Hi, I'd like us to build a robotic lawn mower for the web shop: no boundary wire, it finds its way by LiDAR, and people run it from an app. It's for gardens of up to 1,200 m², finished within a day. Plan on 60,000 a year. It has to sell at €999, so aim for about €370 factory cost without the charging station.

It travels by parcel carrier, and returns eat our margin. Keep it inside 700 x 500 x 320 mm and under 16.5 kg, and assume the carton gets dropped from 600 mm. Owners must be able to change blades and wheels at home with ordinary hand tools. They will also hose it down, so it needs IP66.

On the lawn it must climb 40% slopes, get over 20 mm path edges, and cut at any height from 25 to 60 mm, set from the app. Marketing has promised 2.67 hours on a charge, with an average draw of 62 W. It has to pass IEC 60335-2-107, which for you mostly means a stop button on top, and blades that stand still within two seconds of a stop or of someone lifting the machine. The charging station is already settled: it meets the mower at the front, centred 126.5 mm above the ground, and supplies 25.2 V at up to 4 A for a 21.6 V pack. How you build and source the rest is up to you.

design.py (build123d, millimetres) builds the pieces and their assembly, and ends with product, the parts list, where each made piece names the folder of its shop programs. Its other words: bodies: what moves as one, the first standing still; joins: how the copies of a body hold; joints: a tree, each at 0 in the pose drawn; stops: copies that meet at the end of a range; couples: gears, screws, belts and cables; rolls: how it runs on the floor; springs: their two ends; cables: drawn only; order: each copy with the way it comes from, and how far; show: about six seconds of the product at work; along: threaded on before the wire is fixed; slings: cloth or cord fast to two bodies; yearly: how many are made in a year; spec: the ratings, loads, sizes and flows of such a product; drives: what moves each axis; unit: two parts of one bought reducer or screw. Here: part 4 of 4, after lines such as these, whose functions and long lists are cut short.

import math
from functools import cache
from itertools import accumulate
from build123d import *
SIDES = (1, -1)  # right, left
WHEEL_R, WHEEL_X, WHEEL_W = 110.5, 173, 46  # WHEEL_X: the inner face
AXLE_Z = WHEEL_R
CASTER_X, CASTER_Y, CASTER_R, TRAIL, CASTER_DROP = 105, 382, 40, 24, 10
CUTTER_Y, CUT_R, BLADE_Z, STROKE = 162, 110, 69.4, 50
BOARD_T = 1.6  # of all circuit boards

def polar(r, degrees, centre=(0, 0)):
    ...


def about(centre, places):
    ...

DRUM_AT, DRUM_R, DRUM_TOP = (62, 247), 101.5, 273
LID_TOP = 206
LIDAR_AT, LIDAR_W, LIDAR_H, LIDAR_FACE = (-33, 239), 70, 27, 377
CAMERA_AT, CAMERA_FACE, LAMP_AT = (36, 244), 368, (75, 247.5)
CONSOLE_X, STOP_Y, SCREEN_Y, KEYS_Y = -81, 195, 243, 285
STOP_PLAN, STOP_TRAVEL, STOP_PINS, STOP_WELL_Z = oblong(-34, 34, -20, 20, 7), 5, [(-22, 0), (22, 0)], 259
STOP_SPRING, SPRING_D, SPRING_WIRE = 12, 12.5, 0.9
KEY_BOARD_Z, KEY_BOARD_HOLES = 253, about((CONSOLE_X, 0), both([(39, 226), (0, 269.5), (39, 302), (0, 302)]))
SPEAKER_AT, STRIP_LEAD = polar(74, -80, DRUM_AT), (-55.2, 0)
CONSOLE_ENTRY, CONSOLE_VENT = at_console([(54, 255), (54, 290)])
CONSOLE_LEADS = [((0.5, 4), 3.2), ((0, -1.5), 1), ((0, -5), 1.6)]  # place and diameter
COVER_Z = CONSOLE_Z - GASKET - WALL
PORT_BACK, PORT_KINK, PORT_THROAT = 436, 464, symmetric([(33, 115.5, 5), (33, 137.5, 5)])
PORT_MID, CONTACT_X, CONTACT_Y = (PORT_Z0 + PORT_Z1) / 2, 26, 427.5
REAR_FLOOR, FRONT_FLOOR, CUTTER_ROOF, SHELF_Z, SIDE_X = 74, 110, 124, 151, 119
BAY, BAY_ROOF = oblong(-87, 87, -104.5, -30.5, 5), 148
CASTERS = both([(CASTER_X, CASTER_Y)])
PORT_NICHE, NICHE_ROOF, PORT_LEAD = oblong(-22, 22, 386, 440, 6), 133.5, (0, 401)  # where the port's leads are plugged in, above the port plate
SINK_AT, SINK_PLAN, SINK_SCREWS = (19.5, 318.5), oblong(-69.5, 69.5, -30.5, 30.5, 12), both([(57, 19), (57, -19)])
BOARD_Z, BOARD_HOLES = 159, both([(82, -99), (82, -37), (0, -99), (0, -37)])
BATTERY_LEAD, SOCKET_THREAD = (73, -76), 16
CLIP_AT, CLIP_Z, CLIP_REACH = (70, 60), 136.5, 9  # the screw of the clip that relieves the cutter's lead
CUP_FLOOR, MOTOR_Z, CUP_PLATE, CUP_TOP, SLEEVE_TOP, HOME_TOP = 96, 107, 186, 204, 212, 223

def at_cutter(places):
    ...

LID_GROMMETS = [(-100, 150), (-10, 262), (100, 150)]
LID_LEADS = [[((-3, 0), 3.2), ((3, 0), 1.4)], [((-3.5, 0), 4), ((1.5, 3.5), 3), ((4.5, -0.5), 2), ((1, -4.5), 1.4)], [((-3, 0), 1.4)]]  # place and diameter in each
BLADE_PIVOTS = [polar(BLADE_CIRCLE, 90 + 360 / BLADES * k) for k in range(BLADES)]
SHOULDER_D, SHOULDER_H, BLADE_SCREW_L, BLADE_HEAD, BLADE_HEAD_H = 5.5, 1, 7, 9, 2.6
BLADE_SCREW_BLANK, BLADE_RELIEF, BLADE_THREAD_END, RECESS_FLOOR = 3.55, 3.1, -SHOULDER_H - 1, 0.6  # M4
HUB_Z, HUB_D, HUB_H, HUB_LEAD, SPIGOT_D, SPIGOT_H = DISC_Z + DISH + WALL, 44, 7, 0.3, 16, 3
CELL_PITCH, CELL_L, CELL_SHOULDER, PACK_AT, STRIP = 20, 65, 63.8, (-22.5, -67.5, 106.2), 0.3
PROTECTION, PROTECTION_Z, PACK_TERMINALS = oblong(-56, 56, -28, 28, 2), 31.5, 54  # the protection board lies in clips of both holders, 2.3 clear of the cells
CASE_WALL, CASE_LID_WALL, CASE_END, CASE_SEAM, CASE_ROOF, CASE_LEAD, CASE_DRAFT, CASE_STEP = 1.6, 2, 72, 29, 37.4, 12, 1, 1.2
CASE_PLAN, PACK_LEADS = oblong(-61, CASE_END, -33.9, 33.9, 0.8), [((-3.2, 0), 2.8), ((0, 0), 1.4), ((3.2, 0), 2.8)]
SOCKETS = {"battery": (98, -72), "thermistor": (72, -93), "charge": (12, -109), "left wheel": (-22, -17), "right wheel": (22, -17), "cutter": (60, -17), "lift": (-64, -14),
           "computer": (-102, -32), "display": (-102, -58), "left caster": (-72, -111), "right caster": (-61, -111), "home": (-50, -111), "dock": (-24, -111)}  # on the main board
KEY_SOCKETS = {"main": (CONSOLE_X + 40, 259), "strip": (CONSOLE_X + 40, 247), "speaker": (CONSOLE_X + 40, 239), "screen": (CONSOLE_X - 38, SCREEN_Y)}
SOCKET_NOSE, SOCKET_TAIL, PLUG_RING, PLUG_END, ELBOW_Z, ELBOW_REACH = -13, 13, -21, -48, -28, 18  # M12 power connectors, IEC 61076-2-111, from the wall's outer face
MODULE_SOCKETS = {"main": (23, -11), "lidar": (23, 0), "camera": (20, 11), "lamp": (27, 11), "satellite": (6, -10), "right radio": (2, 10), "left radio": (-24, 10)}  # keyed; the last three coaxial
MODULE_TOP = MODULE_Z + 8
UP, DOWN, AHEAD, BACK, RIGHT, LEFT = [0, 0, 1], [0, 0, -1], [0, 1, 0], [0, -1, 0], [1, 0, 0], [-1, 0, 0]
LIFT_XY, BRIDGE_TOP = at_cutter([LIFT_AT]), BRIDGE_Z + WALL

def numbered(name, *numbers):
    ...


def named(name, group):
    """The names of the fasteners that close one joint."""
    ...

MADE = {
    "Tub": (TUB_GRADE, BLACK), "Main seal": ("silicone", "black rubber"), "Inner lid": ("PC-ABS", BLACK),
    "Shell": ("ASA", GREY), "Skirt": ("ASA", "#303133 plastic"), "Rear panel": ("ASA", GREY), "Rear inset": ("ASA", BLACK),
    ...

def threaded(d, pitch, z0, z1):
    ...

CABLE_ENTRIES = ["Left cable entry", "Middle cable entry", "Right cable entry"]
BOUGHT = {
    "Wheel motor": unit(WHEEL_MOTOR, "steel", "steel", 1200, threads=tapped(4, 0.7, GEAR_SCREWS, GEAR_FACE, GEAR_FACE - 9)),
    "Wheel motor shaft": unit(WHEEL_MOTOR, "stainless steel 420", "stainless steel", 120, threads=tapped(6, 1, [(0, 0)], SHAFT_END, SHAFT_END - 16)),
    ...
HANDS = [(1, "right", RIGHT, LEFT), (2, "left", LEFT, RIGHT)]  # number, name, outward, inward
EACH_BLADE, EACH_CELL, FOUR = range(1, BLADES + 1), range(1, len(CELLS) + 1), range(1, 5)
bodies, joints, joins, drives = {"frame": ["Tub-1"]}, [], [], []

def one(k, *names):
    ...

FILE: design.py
for (k, hand, _, _), side, (x, y) in zip(HANDS, SIDES, CASTERS):
    bearings = (2 * k - 1, 2 * k)
    bodies[f"{hand} wheel"] = one(k, "Wheel motor shaft", "Wheel bearing inner", "Wheel rim", "Wheel tread", "Wheel cover", "Wheel cap", "Wheel washer",
                                  "Wheel screw") + named("Small screw", f"{hand} cover")
    bodies[f"{hand} caster"] = one(k, "Caster rod", "Thrust washer",
                                   "Magnet") + numbered("Caster bearing inner", *bearings) + named("Retaining clip", f"{hand} stem") + named("Retaining clip", f"{hand} axle")
    bodies[f"{hand} caster wheel"] = one(k, "Caster wheel", "Caster tyre",
                                         "Caster cover") + numbered("Caster bearing outer", *bearings) + named("Small screw", f"{hand} caster")
    joints += [{"name": f"{hand} wheel", "type": "hinge", "on": "frame", "moves": f"{hand} wheel", "at": [side * (WHEEL_X + WHEEL_W / 2), 0, AXLE_Z], "axis": LEFT},
               {"name": f"{hand} caster", "type": "turn-slide", "on": "frame", "moves": f"{hand} caster", "at": [x, y, FRONT_FLOOR], "axis": UP,
                "range": {"slide": [-CASTER_DROP, 0], "turn": [-180, 180]}, "lifted": True, "holds_by": "load"},
               {"name": f"{hand} caster wheel", "type": "hinge", "on": f"{hand} caster", "moves": f"{hand} caster wheel", "at": [x, y - TRAIL, CASTER_R], "axis": LEFT}]
    drives.append({"joint": f"{hand} wheel", "by": one(k, "Wheel motor", "Wheel motor shaft"), "rated": 4, "peak": 8, "speed": 360})
    joins += [[*one(k, "Wheel tread", "Wheel rim"), "overmould"], [*one(k, "Caster tyre", "Caster wheel"), "overmould"], [*one(k, "Wheel cap", "Wheel cover"), "snap"],
              [*one(k, "Magnet", "Caster rod"), "glue"],
              [*one(k, "Wheel bearing outer", "Motor mount"), "press"], [*one(k, "Wheel bearing inner", "Wheel motor shaft"), "glue"],
              [*one(k, "Wheel seal", "Motor mount"), "press"],
              *[[bush, f"Caster flange-{k}", "press"] for bush in named("Flanged bush", hand)],
              *[[f"Caster bearing outer-{n}", f"Caster wheel-{k}", "press"] for n in bearings],
              [f"Radio antenna-{k}", "Inner lid-1", "glue"]]

bodies["carrier"] = [*one(1, "Motor cup", "Cutter motor", "Cutter seal", "Lift nut", "Carrier plate", "Guard"), "Magnet-3",
                     *[copy for name in ("Cutter motor screw", "Clinch nut", "Guard screw") for copy in numbered(name, *FOUR)],
                     *named("Sealing washer", "cutter"), *named("Housing screw", "carrier"), *named("M3 screw", "nut"), *named("Flanged bush", "guides")]
bodies["lift screw"] = ["Lift screw-1"]
bodies["disc"] = [*one(1, "Cutter motor shaft", "Disc hub", "Hub washer", "Hub screw", "Cutting disc"), *numbered("Disc screw", 1, 2, 3),
                  *numbered("Blade insert", *EACH_BLADE), *numbered("Blade screw", *EACH_BLADE)]
bodies["stop key"] = ["Stop key-1", "Magnet-4", *numbered("Stop washer", 1, 2), *named("Small screw", "stop")]
bodies.update({f"blade {k}": [f"Blade-{k}"] for k in EACH_BLADE})
joints += [{"name": "height", "type": "slide", "on": "frame", "moves": "carrier", "at": [0, CUTTER_Y, CUP_PLATE], "axis": UP, "range": [-STROKE, 0]},
           {"name": "lift screw", "type": "hinge", "on": "frame", "moves": "lift screw", "at": [*LIFT_XY[0], BRIDGE_TOP], "axis": UP},
           {"name": "cutter", "type": "hinge", "on": "carrier", "moves": "disc", "at": [0, CUTTER_Y, HUB_Z], "axis": DOWN},
           {"name": "stop key", "type": "slide", "on": "frame", "moves": "stop key", "at": [CONSOLE_X, STOP_Y, STOP_WELL_Z], "axis": DOWN, "range": [0, STOP_TRAVEL]},
           *[{"name": f"blade {k}", "type": "hinge", "on": "disc", "moves": f"blade {k}", "at": [*at, BLADE_Z], "axis": UP} for k,
             at in zip(EACH_BLADE, at_cutter(BLADE_PIVOTS))]]
drives += [{"joint": "height", "by": ["Lift motor-1", "Lift screw-1"], "rated": 100, "peak": 120, "speed": 5},
           {"joint": "cutter", "by": ["Cutter motor-1", "Cutter motor shaft-1"], "rated": 0.2, "peak": 0.32, "speed": 18000}]


def cells_of(*columns, name="Cell"):
    """The cells of these series groups, or their insulators."""
    return [f"{name}-{3 * column + k}" for column in columns for k in (1, 2, 3)]


joins += [["Sensor bezel-1", "Deck wall-1", "glue"], ["Display window-1", "Deck top-1", "glue"], ["Display-1", "Display board-1", "glue"],
          ["Satellite antenna-1", "Deck top-1", "glue"], ["Loudspeaker-1", "Deck top-1", "glue"],
          ["Light strip-1", "Panel cap-1", "glue"], ["Dock sensor-1", "Charging port-1", "glue"], ["Magnet-3", "Motor cup-1", "glue"], ["Magnet-4", "Stop key-1", "glue"],
          ["Thermal pad-1", "Heat sink-1", "glue"], ["Breather vent-1", "Tub-1", "snap"], *[[entry, "Inner lid-1", "snap"] for entry in one(1, *CABLE_ENTRIES)],
          ["Breather vent-2", "Console cover-1", "snap"], ["Console cable entry-1", "Console cover-1", "snap"],
          ["Cutter seal-1", "Motor cup-1", "press"], *[[bush, "Motor cup-1", "press"] for bush in named("Flanged bush", "guides")],
          *[[rod, "Lift bridge-1", "press"] for rod in numbered("Guide rod", 1, 2)], *[[nut, "Carrier plate-1", "press"] for nut in numbered("Clinch nut", *FOUR)],
          *[[f"Blade insert-{k}", "Cutting disc-1", "press"] for k in EACH_BLADE],
          *[[f"Cell-{k}", other, "glue"] for k in EACH_CELL for other in (f"Cell insulator-{k}", *numbered("Cell holder", 1, 2))],
          *[[f"Busbar-{k + 1}", name, "weld"] for k in range(5) for name in cells_of(k, k + 1)],
          *[[f"End busbar-{k}", name, "weld"] for k, column in ((1, 5), (2, 0)) for name in cells_of(column)],
          *[[bar, "Protection board-1", "solder"] for bar in numbered("Busbar", 1, 2, 3, 4, 5) + numbered("End busbar", 1, 2)],
          ["Battery lid-1", "Battery case-1", "weld"], *[[f"Battery pad-{k}", "Battery lid-1" if k < 3 else "Battery case-1", "glue"] for k in FOUR]]


def put(names, way=None, travel=40, **more):
    step = {"put": [names] if isinstance(names, str) else names, **more}
    return {**step, "from": way, "travel": travel} if way else step


def group(name, *steps):
    return {"group": name, "steps": list(steps)}


def drive_steps(k, hand, out, inward):
    """The bearing is pressed into the bare mount by its outer ring, and the motor's shaft slides through it; the seal goes on last, over the shaft's cone."""
    return [group(f"{hand} drive", put(f"Motor mount-{k}"), put(one(k, "Wheel bearing outer", "Wheel bearing inner"), inward), put(one(k, "Wheel motor", "Wheel motor shaft"), inward, 90),
                  put(named("Sealing washer", hand), out), put(named("Gearbox screw", hand), out), put(f"Wheel seal-{k}", out, 50), put(f"Mount O-ring-{k}", inward, 160)),
            put(f"@{hand} drive", out, 190), put(named("Mount screw", hand), out)]


def stem_steps(k, hand, *_):
    (low, high), bushes = named("Retaining clip", f"{hand} stem"), named("Flanged bush", hand)
    return [group(f"{hand} flange", put(f"Caster flange-{k}"), put(bushes[0], DOWN), put(bushes[1], UP)),
            group(f"{hand} stem", put(f"Caster rod-{k}"), put(low, BACK, 20), put(f"Thrust washer-{k}", UP, 60), put(f"@{hand} flange", UP, 60), put(high, BACK, 20),
                  put(f"Magnet-{k}", UP)),
            put(f"@{hand} stem", DOWN, 80)]


def caster_wheel_steps(k, hand, *_):
    (outer, inner), bearing = named("Retaining clip", f"{hand} axle"), lambda n: one(n, "Caster bearing outer", "Caster bearing inner")
    return [group(f"{hand} roller", put(f"Caster wheel-{k}"), put(f"Caster tyre-{k}", RIGHT), put(bearing(2 * k - 1), LEFT), put(bearing(2 * k), RIGHT)),
            put(inner, DOWN, 20), put(f"@{hand} roller", LEFT, 50), put(outer, path=[[0, 0, -11], [-20, 0, 0]]), put(f"Caster cover-{k}", LEFT, 20),
            put(named("Small screw", f"{hand} caster"), LEFT, 20)]


def wheel_steps(k, hand, out, inward):
    return [group(f"{hand} wheel", put(f"Wheel rim-{k}"), put(f"Wheel tread-{k}", out, 50), put(f"Wheel cover-{k}", out),
                  put(named("Small screw", f"{hand} cover"), inward, 50)),
            put(f"@{hand} wheel", out, 70), put(f"Wheel washer-{k}", out), put(f"Wheel screw-{k}", out), put(f"Wheel cap-{k}", out)]


def for_both(steps):
    return [step for hand in HANDS for step in steps(*hand)]


# The stop key's pins are greased before the key goes in
order = [
    put("Tub-1"), put("Sink gasket-1", DOWN, 60), put("Heat sink-1", DOWN, 60), put(named("Small screw", "sink"), UP, 70),
    put("Sink grille-1", DOWN), put(named("Small screw", "grille"), DOWN), put("Thermal pad-1", UP, 70),
    put("Computing module-1", UP, 70), put(named("Small screw", "module"), UP, 70), put("Breather vent-1", UP, 70),
    put(numbered("Panel connector", 1, 2), DOWN, 100), put(numbered("Connector nut", 1, 2), UP),
    put(numbered("Hall board", 1, 2), UP), put(named("Small screw", "lift sensors"), UP),
    # the cutter is built and sealed on the bench, and goes into the tub with its guides in place
    group("lift head", put("Lift bridge-1"), put(numbered("Guide rod", 1, 2), DOWN), put(one(1, "Lift motor", "Lift screw", "Lift nut"), UP, 110),
          put(named("M3 screw", "lift"), DOWN, 100), put("Hall board-3", UP), put(named("Small screw", "home"), UP)),
    group("cutter unit", put("Motor cup-1"), put(named("Flanged bush", "guides")[:2], DOWN), put(named("Flanged bush", "guides")[2:], UP), put("Magnet-3", UP),
          put(one(1, "Cutter motor", "Cutter motor shaft"), UP, 140), put(named("Sealing washer", "cutter"), DOWN), put(numbered("Cutter motor screw", *FOUR), DOWN),
          put("Cutter seal-1", DOWN), put("@lift head", UP, 100), put(named("M3 screw", "nut"), DOWN, 110)),
    put("@cutter unit", UP, 160), put(named("Housing screw", "legs"), UP, 100),
    put("Bellows-1", DOWN, 70), put("Clamp ring-1", DOWN, 70), put(named("Housing screw", "clamp"), DOWN, 70),
    group("carrier plate", put("Carrier plate-1"), put(numbered("Clinch nut", *FOUR), UP)), put("@carrier plate", DOWN, 50), put(named("Housing screw", "carrier"), DOWN, 60),
    put("Guard-1", DOWN, 50), put(numbered("Guard screw", *FOUR), DOWN, 60),
    *for_both(drive_steps), put("Main board-1", UP), put(named("Small screw", "board"), UP), put("Cable clip-1", UP), put(named("Small screw", "clip"), UP),
    put("Main seal-1", UP, 120),
    # the deck is built on the lid; its leads are plugged in while it hangs 120 over the tub
    group("sensors", put("Sensor bracket-1"), put(one(1, "LiDAR", "LiDAR optics"), UP), put(one(1, "Camera", "Headlight"), UP), put(named("M3 screw", "sensors"), DOWN)),
    group("wall", put("Deck wall-1"), put("Sensor bezel-1", BACK)),
    group("cap", put("Panel cap-1"), put("Light strip-1", UP), put("Light ring-1", UP)),
    group("key", put("Stop key-1"), put("Magnet-4", DOWN)),
    group("console", put("Display board-1"), put(one(1, "Display", "Keypad"), UP)),
    group("cover", put("Console cover-1"), put(["Console cable entry-1", "Breather vent-2", "Console gasket-1"], UP)),
    group("top", put("Deck top-1"), put(one(1, "Satellite antenna", "Display window"), UP), put("@cap", UP), put("Panel ring-1", UP), put(named("Small screw", "ring"), DOWN),
          put("Loudspeaker-1", DOWN), put(numbered("Stop spring", 1, 2), UP), put("@key", UP), put(numbered("Stop washer", 1, 2), DOWN), put(named("Small screw", "stop"), DOWN),
          put("@console", DOWN), put(named("Small screw", "display"), DOWN), put("@cover", DOWN), put(named("Small screw", "console"), DOWN)),
    group("deck", put("Inner lid-1"), put(one(1, *CABLE_ENTRIES), UP, 70), put(numbered("Radio antenna", 1, 2), UP, 70), put("@wall", UP, 70),
          put("@sensors", path=[[0, -25, 0], [0, 0, 70]]), put(named("Small screw", "bracket"), UP, 70), put("@top", UP, 50),
          put(named("Sealing washer", "deck"), DOWN, 110), put(named("Housing screw", "deck"), DOWN, 110)),
    put("@deck", UP, 120), put(named("Housing screw", "lid"), UP, 130),
    # the battery is plugged in while it hangs under its bay
    group("cells", put("Cell holder-2"), put(cells_of(0, 2, 4, name="Cell insulator"), AHEAD), put(numbered("Cell", *EACH_CELL), AHEAD, 80),
          put(cells_of(1, 3, 5, name="Cell insulator"), AHEAD), put("Protection board-1", AHEAD, 70), put("Cell holder-1", AHEAD),
          put(named("Small screw", "front holder"), AHEAD), put(named("Small screw", "rear holder"), BACK),
          put(numbered("Busbar", 1, 3, 5), BACK), put(numbered("Busbar", 2, 4) + numbered("End busbar", 1, 2), AHEAD)),
    group("battery", put("Battery case-1"), put("@cells", UP, 70), put("Battery grommet-1", UP), put("Battery lid-1", UP),
          put(numbered("Battery pad", 1, 2), UP), put(numbered("Battery pad", 3, 4), DOWN)),
    put("Battery connector-1", DOWN, 80), put("@battery", DOWN, 90), put("Hatch gasket-1", DOWN), put("Battery hatch-1", DOWN), put(named("Housing screw", "hatch"), DOWN),
    put("Shell-1", UP, 180), put(named("Housing screw", "shell"), DOWN, 180),
    group("tail", put("Rear panel-1"), put("Rear inset-1", BACK), put(named("Small screw", "inset"), AHEAD)), put("@tail", DOWN, 110), put(named("Housing screw", "panel"), DOWN, 110),
    # the port's leads are plugged into the shut tub from below, before the port plate covers them
    group("port", put("Charging port-1"), put("Dock sensor-1", BACK), put(numbered("Charging contact", 1, 2), BACK), put(numbered("Contact screw", 1, 2), BACK)),
    group("nose", put("Skirt-1"), put("@port", BACK, 60), put(named("Small screw", "port"), BACK)), put("@nose", DOWN, 160), put(named("Housing screw", "skirt"), DOWN, 110),
    put("Port connector-1", DOWN, 70), put("Port plate-1", DOWN, 110), put(named("Housing screw", "plate"), DOWN, 110),
    *for_both(stem_steps), put(named("Housing screw", "casters"), DOWN, 100), *for_both(caster_wheel_steps), *for_both(wheel_steps),
    put("Disc hub-1", DOWN), put("Hub washer-1", DOWN), put("Hub screw-1", DOWN),
    group("disc", put("Cutting disc-1"), put(numbered("Blade insert", *EACH_BLADE), DOWN)), put("@disc", DOWN), put(numbered("Disc screw", 1, 2, 3), DOWN),
    put(numbered("Blade", *EACH_BLADE), DOWN), put(numbered("Blade screw", *EACH_BLADE), DOWN),
]


HELD = 10  # a shorter stretch of cable lies straight in a grommet or clip


def lead(d, finish, start, *points, end, carried=0):
    """A cable that sets out along start, passes its points and arrives along end; the first of them may ride on the cutter's carrier."""
    steps = [Vector(b) - Vector(a) for a, b in zip(points, points[1:])]
    way = lambda a, b: a if a.length < HELD else b if b.length < HELD else a.normalized() + b.normalized()
    ways = [start, *[[round(v, 2) for v in way(a, b).normalized()] for a, b in zip(steps, steps[1:])], end]
    return {"d": d, "finish": f"{finish} rubber", "through": [["carrier" if k < carried else "frame", list(point), way] for k, (point, way) in enumerate(zip(points, ways))]}


def into(socket, high=7, x=0, y=0):
    """The mouth of a socket on the main board."""
    return SOCKETS[socket][0] + x, SOCKETS[socket][1] + y, BOARD_Z + BOARD_T + high


def through(grommet, hole):
    """Where a lead goes into a cable entry of the lid from below, and where it comes out."""
    (x, y), = about(LID_GROMMETS[grommet], [LID_LEADS[grommet][hole][0]])
    return [(x, y, LID_TOP + z) for z in (-6, 3)]


def into_console(hole, socket):
    """Points up through the console's cable entry, and the mouth of a socket on the display board."""
    (x, y), = about(CONSOLE_ENTRY, [CONSOLE_LEADS[hole][0]])
    return *[(x, y, COVER_Z + z) for z in (-3, 5)], (KEY_SOCKETS[socket][0] + 3, KEY_SOCKETS[socket][1], KEY_Z)


def on_module(socket):
    return *about(SINK_AT, [MODULE_SOCKETS[socket]])[0], MODULE_TOP


def service_loop(r, z):
    """Half a turn in the tub's nose, from the computing module round to the lid's middle cable entry."""
    return [(*(round(v) for v in polar(r, angle, LOOP_AT)), z + 3 * k) for k, angle in enumerate(range(90, -91, -45))]


def out_of_pack(y):
    """A terminal of the protection board, and both ends of the battery's grommet."""
    places = (PACK_TERMINALS, PROTECTION_Z + 3.5), (CASE_END - 2, CASE_SEAM), (CASE_END + 4.5, CASE_SEAM)
    return [(PACK_AT[0] + x, PACK_AT[1] + CASE_LEAD + y, PACK_AT[2] + z) for x, z in places]


def on_connector(at, z, x=0, y=0):
    return at[0] + x, at[1] + y, z


KEY_Z, LOOP_AT = KEY_BOARD_Z + 3.6, (68, 298)
ELBOW = PORT_LEAD[0], PORT_LEAD[1] + ELBOW_REACH, NICHE_ROOF + ELBOW_Z

# Rails, all on the main board:
#   battery 21.6 V (18 to 25.2), 15 A, from the pack's protection board through the battery connector, J1 and fuse F1; monitor U16 measures its current, and J14 takes its thermistor
#   dock 25.2 V, 4 A, from the contacts through the port connector, J2, fuse F2 and the charge switch Q1, Q2, which controller U4 shuts and opens
#   system 21.6 V, 2 A, from the battery rail through the main switch Q4, which the power key closes and U4 holds; it feeds all that follows but the motors
#   motors 21.6 V, 13 A peak, from the battery rail through relay K1; while K1 is open, a diode returns what the wheel motors generate to the pack
#   12 V, 3 A (U1): computing module with LiDAR, camera and headlight; lift motor; motor controllers; relay coil; wheel brakes
#   5 V, 3 A (U2): Hall sensors, stop latch, current amplifiers, display board, light strip, loudspeaker;  3.3 V, 0.8 A (U3): U4, inertial sensor U5, watchdog U12, dock sensor
# Loads, their drivers and their cables:
#   left wheel, right wheel, cutter: MC33035 controllers U6, U7, U8 with six transistors each (limited to 3.7, 3.7 and 5.6 A), plugs J3, J4, J5; each cable holds three phases
#     of 0.5 mm2 and five Hall wires, and those of the wheels two wires more for the spring-closed brake, which switch Q5 holds open; they brake through their windings; amplifiers U13, U14, U15 give U4 each motor's load, by which it feels an obstacle and limits the push
#   lift motor: DRV8848 U9 (0.5 A a coil), plug J6;  home and caster Hall boards: inputs of U4, plugs J11, J9, J10;  dock sensor: J12, through the port connector
#   computing module: 12 V and serial line, plug J7;  it feeds and reads LiDAR, camera, headlight and the three antennas
#   display board: 5 V, serial line, power and start keys and both stop lines, plug J8;  either stop line, both casters hanging, or the watchdog clears latch U10,
#     which brakes the motors and drops K1 and Q5 until the start key is pressed
cables = [
    # from the pack's protection board to its plug, with a loop that lets it hang under the hatch, and on from the panel connector to the board
    *[lead(d, colour, RIGHT, *out_of_pack(y), (67, -52 + y, 130), (75 - y, -46, 112), (75 - y, -48, 91), (74 - y, -61, 81), (73 - y, -73, 88),
           on_connector(BATTERY_LEAD, BAY_ROOF + PLUG_END, -y), end=UP) for ((y, _), d), colour in zip(PACK_LEADS, ("red", "grey", "black"))],
    *[lead(PACK_LEADS[0][1], colour, UP, on_connector(BATTERY_LEAD, BAY_ROOF + SOCKET_TAIL, 1, y), (74, -76 + y, 176), (86, -74 + y, 186), into("battery", 14, y=y), end=DOWN)
      for colour, y in (("red", -2.5), ("black", 2.5))],
    lead(PACK_LEADS[1][1], "grey", UP, on_connector(BATTERY_LEAD, BAY_ROOF + SOCKET_TAIL, -3), (70, -77, 170), (71, -85, 176), into("thermistor"), end=DOWN),
    # from the port's contacts and sensor to its plug, and on from the panel connector to the board
    *[lead(2.5, colour, DOWN, (side * 33, 425.7, 123), (side * 32, 426, 113), (side * 27, 431, 104), (side * 15, 435, 102), (side * 4, 429, 104),
           (side * 1.5, ELBOW[1], ELBOW[2] - 1), end=BACK) for colour, side in zip(("red", "black"), SIDES)],
    lead(2.5, "grey", BACK, (0, PORT_BACK - 6, PORT_MID), (-6, 421, 122), (-13, 419, 117), (-23, 427, 110), (-14, 437, 107), (-2, 433, 108), (0, ELBOW[1], ELBOW[2] + 1.6), end=BACK),
    *[lead(2.5, colour, UP, on_connector(PORT_LEAD, NICHE_ROOF + SOCKET_TAIL, 3, side * 2), (12, 394 + side * 2, 158), (50, 368 + side * 2, 146), (116, 342, 134 + side * 2),
           (136, 290, 140 + side * 2), (134, 150, 160 + side * 2), (128, -60, 168 + side * 2), (96, -110, 186 + side * 2), (36, -110, 188 + side * 2), into("charge", 11, -side * 2), end=DOWN)
      for colour, side in zip(("red", "black"), SIDES)],
    lead(2.5, "grey", UP, on_connector(PORT_LEAD, NICHE_ROOF + SOCKET_TAIL, -3), (-12, 394, 160), (-50, 366, 176), (-122, 296, 178), (-130, 100, 174), (-127, -70, 178),
         (-98, -114, 190), (-42, -114, 190), into("dock"), end=DOWN),
    # motors and Hall boards
    *[lead(5, "black", UP, (side * 36, 5, 133), (side * 36, 14, 158), (side * 33, 13, 185), (side * 26, -5, 191), into(f"{hand} wheel", 10), end=DOWN) for (_, hand, _, _), side in zip(HANDS, SIDES)],
    lead(5, "black", UP, (0, CUTTER_Y, MOTOR_Z + 70), (7, 159, 197), (29, 148, 211), (44, 134, 208), (89, 116, 188), (98, 108, 165), (86, 93, 143),
         *[(CLIP_AT[0] + CLIP_REACH, CLIP_AT[1] + y, CLIP_Z + 3.5) for y in (4.5, -4.5)], (85, 31, 144), (85, 16, 167), (68, -6, 186), into("cutter", 10), end=DOWN, carried=4),
    lead(3, "black", AHEAD, (0, 125, 248.5), (-5, 144, 244), (-19, 150, 232), (-48, 138, 230), (-65.5, 126, 216), (-67, 116, 196), (-74, 96, 181), (-72, 20, 178),
         (-67, -3, 180), into("lift"), end=DOWN),
    lead(3.2, "grey", BACK, (0, 202, 230), (-7, 190, 231), (-53, 201, 230), (-66.5, 185, 217), (-69, 177, 197), (-84, 166, 186), (-88, 110, 182), (-84, -60, 184),
         (-62, -102, 184), into("home"), end=DOWN),
    lead(3.2, "grey", RIGHT, (-97, CASTER_Y, 165), (-86, 375, 167), (-93, 349, 167), (-130, 300, 164), (-135, 100, 164), (-134, -80, 166), (-108, -111, 173), (-84, -111, 180),
         into("left caster"), end=DOWN),
    lead(3.2, "grey", LEFT, (97, CASTER_Y, 165), (60, 380, 168), (-62, 352, 170), (-128, 296, 169), (-137, 100, 169), (-133, -78, 171), (-106, -110, 184), (-75, -111, 185),
         into("right caster"), end=DOWN),
    lead(5, "black", UP, on_module("main"), (32, 299, 146), (-40, 280, 150), (-104, 240, 142), (-116, 130, 142), (-108, 40, 173), (-104, -10, 188), into("computer"), end=DOWN),
    # each lead of the deck has a loop in the tub, so that the lid lifts by 120 with all of them plugged in
    lead(3.2, "black", UP, into("display"), (-107, -46, 184), (-120, -10, 188), (-124, 100, 186), (-127, 181, 177), (-114, 190, 170), (-102, 176, 170), (-105, 152, 177),
         *through(0, 0), (-103, 156, 224), (-103, 172, 230), (-94, 220, 227), (-46, 256, 217), (-29, 259, 224), *into_console(0, "main"), end=LEFT),
    lead(4, "black", UP, on_module("lidar"), (51, 330, 147), *service_loop(34, 152), (-8, 261, 167), *through(1, 0), (-15, 266, 234), (-22, 293, 237), (LIDAR_AT[0], 318, 236), end=AHEAD),
    lead(3, "black", UP, on_module("camera"), (46, 338, 152), *service_loop(36, 158), (-6, 268, 174), *through(1, 1), (-7, 268, 231), (30, 316, 241), (CAMERA_AT[0], 340, 240), end=AHEAD),
    lead(2, "black", UP, on_module("lamp"), (52, 340, 145), *service_loop(40, 148), (40, 256, 172), (-4, 264, 184), *through(1, 2), (-6, 259, 230), (66, 318, 242), (LAMP_AT[0], 340, 242), end=AHEAD),
    lead(1.4, "grey", UP, on_module("satellite"), (36, 326, 158), *service_loop(38, 163), (-7, 255, 188), *through(1, 3), (-6, 254, 226), (52, 248, 250), (*DRUM_AT, DRUM_TOP), end=UP),
    *[lead(1.4, "grey", UP, on_module(f"{hand} radio"), (side * 14 + 8, 340, 138), (side * 66, 356, 128), (side * 112, 330, 124), (side * 124, 270, 134), (side * 112, 200, 152), (side * 102, 147, 180),
           *through(grommet, -1), (side * 96, 147, 221), (side * 95, 87, 220), (side * 95, 70, LID_TOP + 0.9), end=BACK) for (_, hand, _, _), side, grommet in zip(HANDS, SIDES, (2, 0))],
    # in the deck
    lead(1.6, "red", LEFT, (SPEAKER_AT[0] - 9, SPEAKER_AT[1], 265.5), (48, 186, 262), (30, 226, 250), (6, 243, 232), (-14, 248, 222), (-26, 250, 228), *into_console(2, "speaker"), end=LEFT),
    lead(1, "white", DOWN, *[(*about(DRUM_AT, [STRIP_LEAD])[0], z) for z in (DRUM_TOP + 2, 267)], (5, 250, 238), (-12, 253, 224), (-25, 253, 227), *into_console(1, "strip"), end=LEFT),
    lead(0.3, "orange", LEFT, (CONSOLE_X - 30, SCREEN_Y, KEY_Z - 1), (KEY_SOCKETS["screen"][0] + 2, SCREEN_Y, KEY_Z - 1), end=LEFT),
]

PLANNED_THREADS = {"Blade screw": threaded(4, 0.7, -BLADE_SCREW_L, BLADE_THREAD_END)}
product = {
    "name": "LiDAR robotic lawn mower",
    "yearly": 60000,
    "pieces": {**{name: {"folder": name.lower().replace(" ", "_"), "material": material, "finish": finish,
                         **({"threads": PLANNED_THREADS[name]} if name in PLANNED_THREADS else {})} for name, (material, finish) in MADE.items()}, **BOUGHT},
    "bodies": bodies,
    "joins": joins,
    "joints": joints,
    "drives": drives,
    "couples": [{"follows": "lift screw", "drive": "height", "ratio": -180, "between": ["Lift screw-1", "Lift nut-1"], "unit": True}],
    "stops": [{"joint": "stop key", "at": 0, "between": ["Stop washer-1", "Deck top-1"]}, {"joint": "stop key", "at": STOP_TRAVEL, "between": ["Stop key-1", "Deck top-1"]},
              *[{"joint": f"{hand} caster.slide", "at": at, "between": [part, bush]} for k, hand, _, _ in HANDS
                for at, part, bush in zip((0, -CASTER_DROP), (f"Thrust washer-{k}", named("Retaining clip", f"{hand} stem")[1]), named("Flanged bush", hand))]],
    "springs": [{"copy": f"Stop spring-{k + 1}", "from": ["frame", [x, y, STOP_WELL_Z]], "to": ["stop key", [x, y, STOP_WELL_Z + STOP_SPRING]]} for k,
                (x, y) in enumerate(about((CONSOLE_X, STOP_Y), STOP_PINS))],
    "slings": [["Bellows-1", "frame", "carrier"]],
    "rolls": {"along": AHEAD, "wheels": [[f"{hand} {joint}", f"{tyre}-{k}"] for joint, tyre in (("wheel", "Wheel tread"), ("caster wheel", "Caster tyre")) for k, hand, _,
                                         _ in HANDS]},
    "cables": cables,
    "order": order,
    "show": [{"move": {"height": -40, "cutter": 720}, "seconds": 1.5}, {"move": {"roll": 450, "cutter": 3600}, "seconds": 2.5, "steady": True},
             {"move": {"right caster.turn": 60, "left caster.turn": 60, "cutter": 4680}, "seconds": 1},
             {"move": {"stop key": STOP_TRAVEL, "height": 0, "right caster.turn": 0, "left caster.turn": 0}, "seconds": 1}],
    "spec": {"size": [445, 635, 287.5], "grams": 15000, "volts": 21.6, "watts": 62, "ip": 66, "run_hours": 2.67},
}
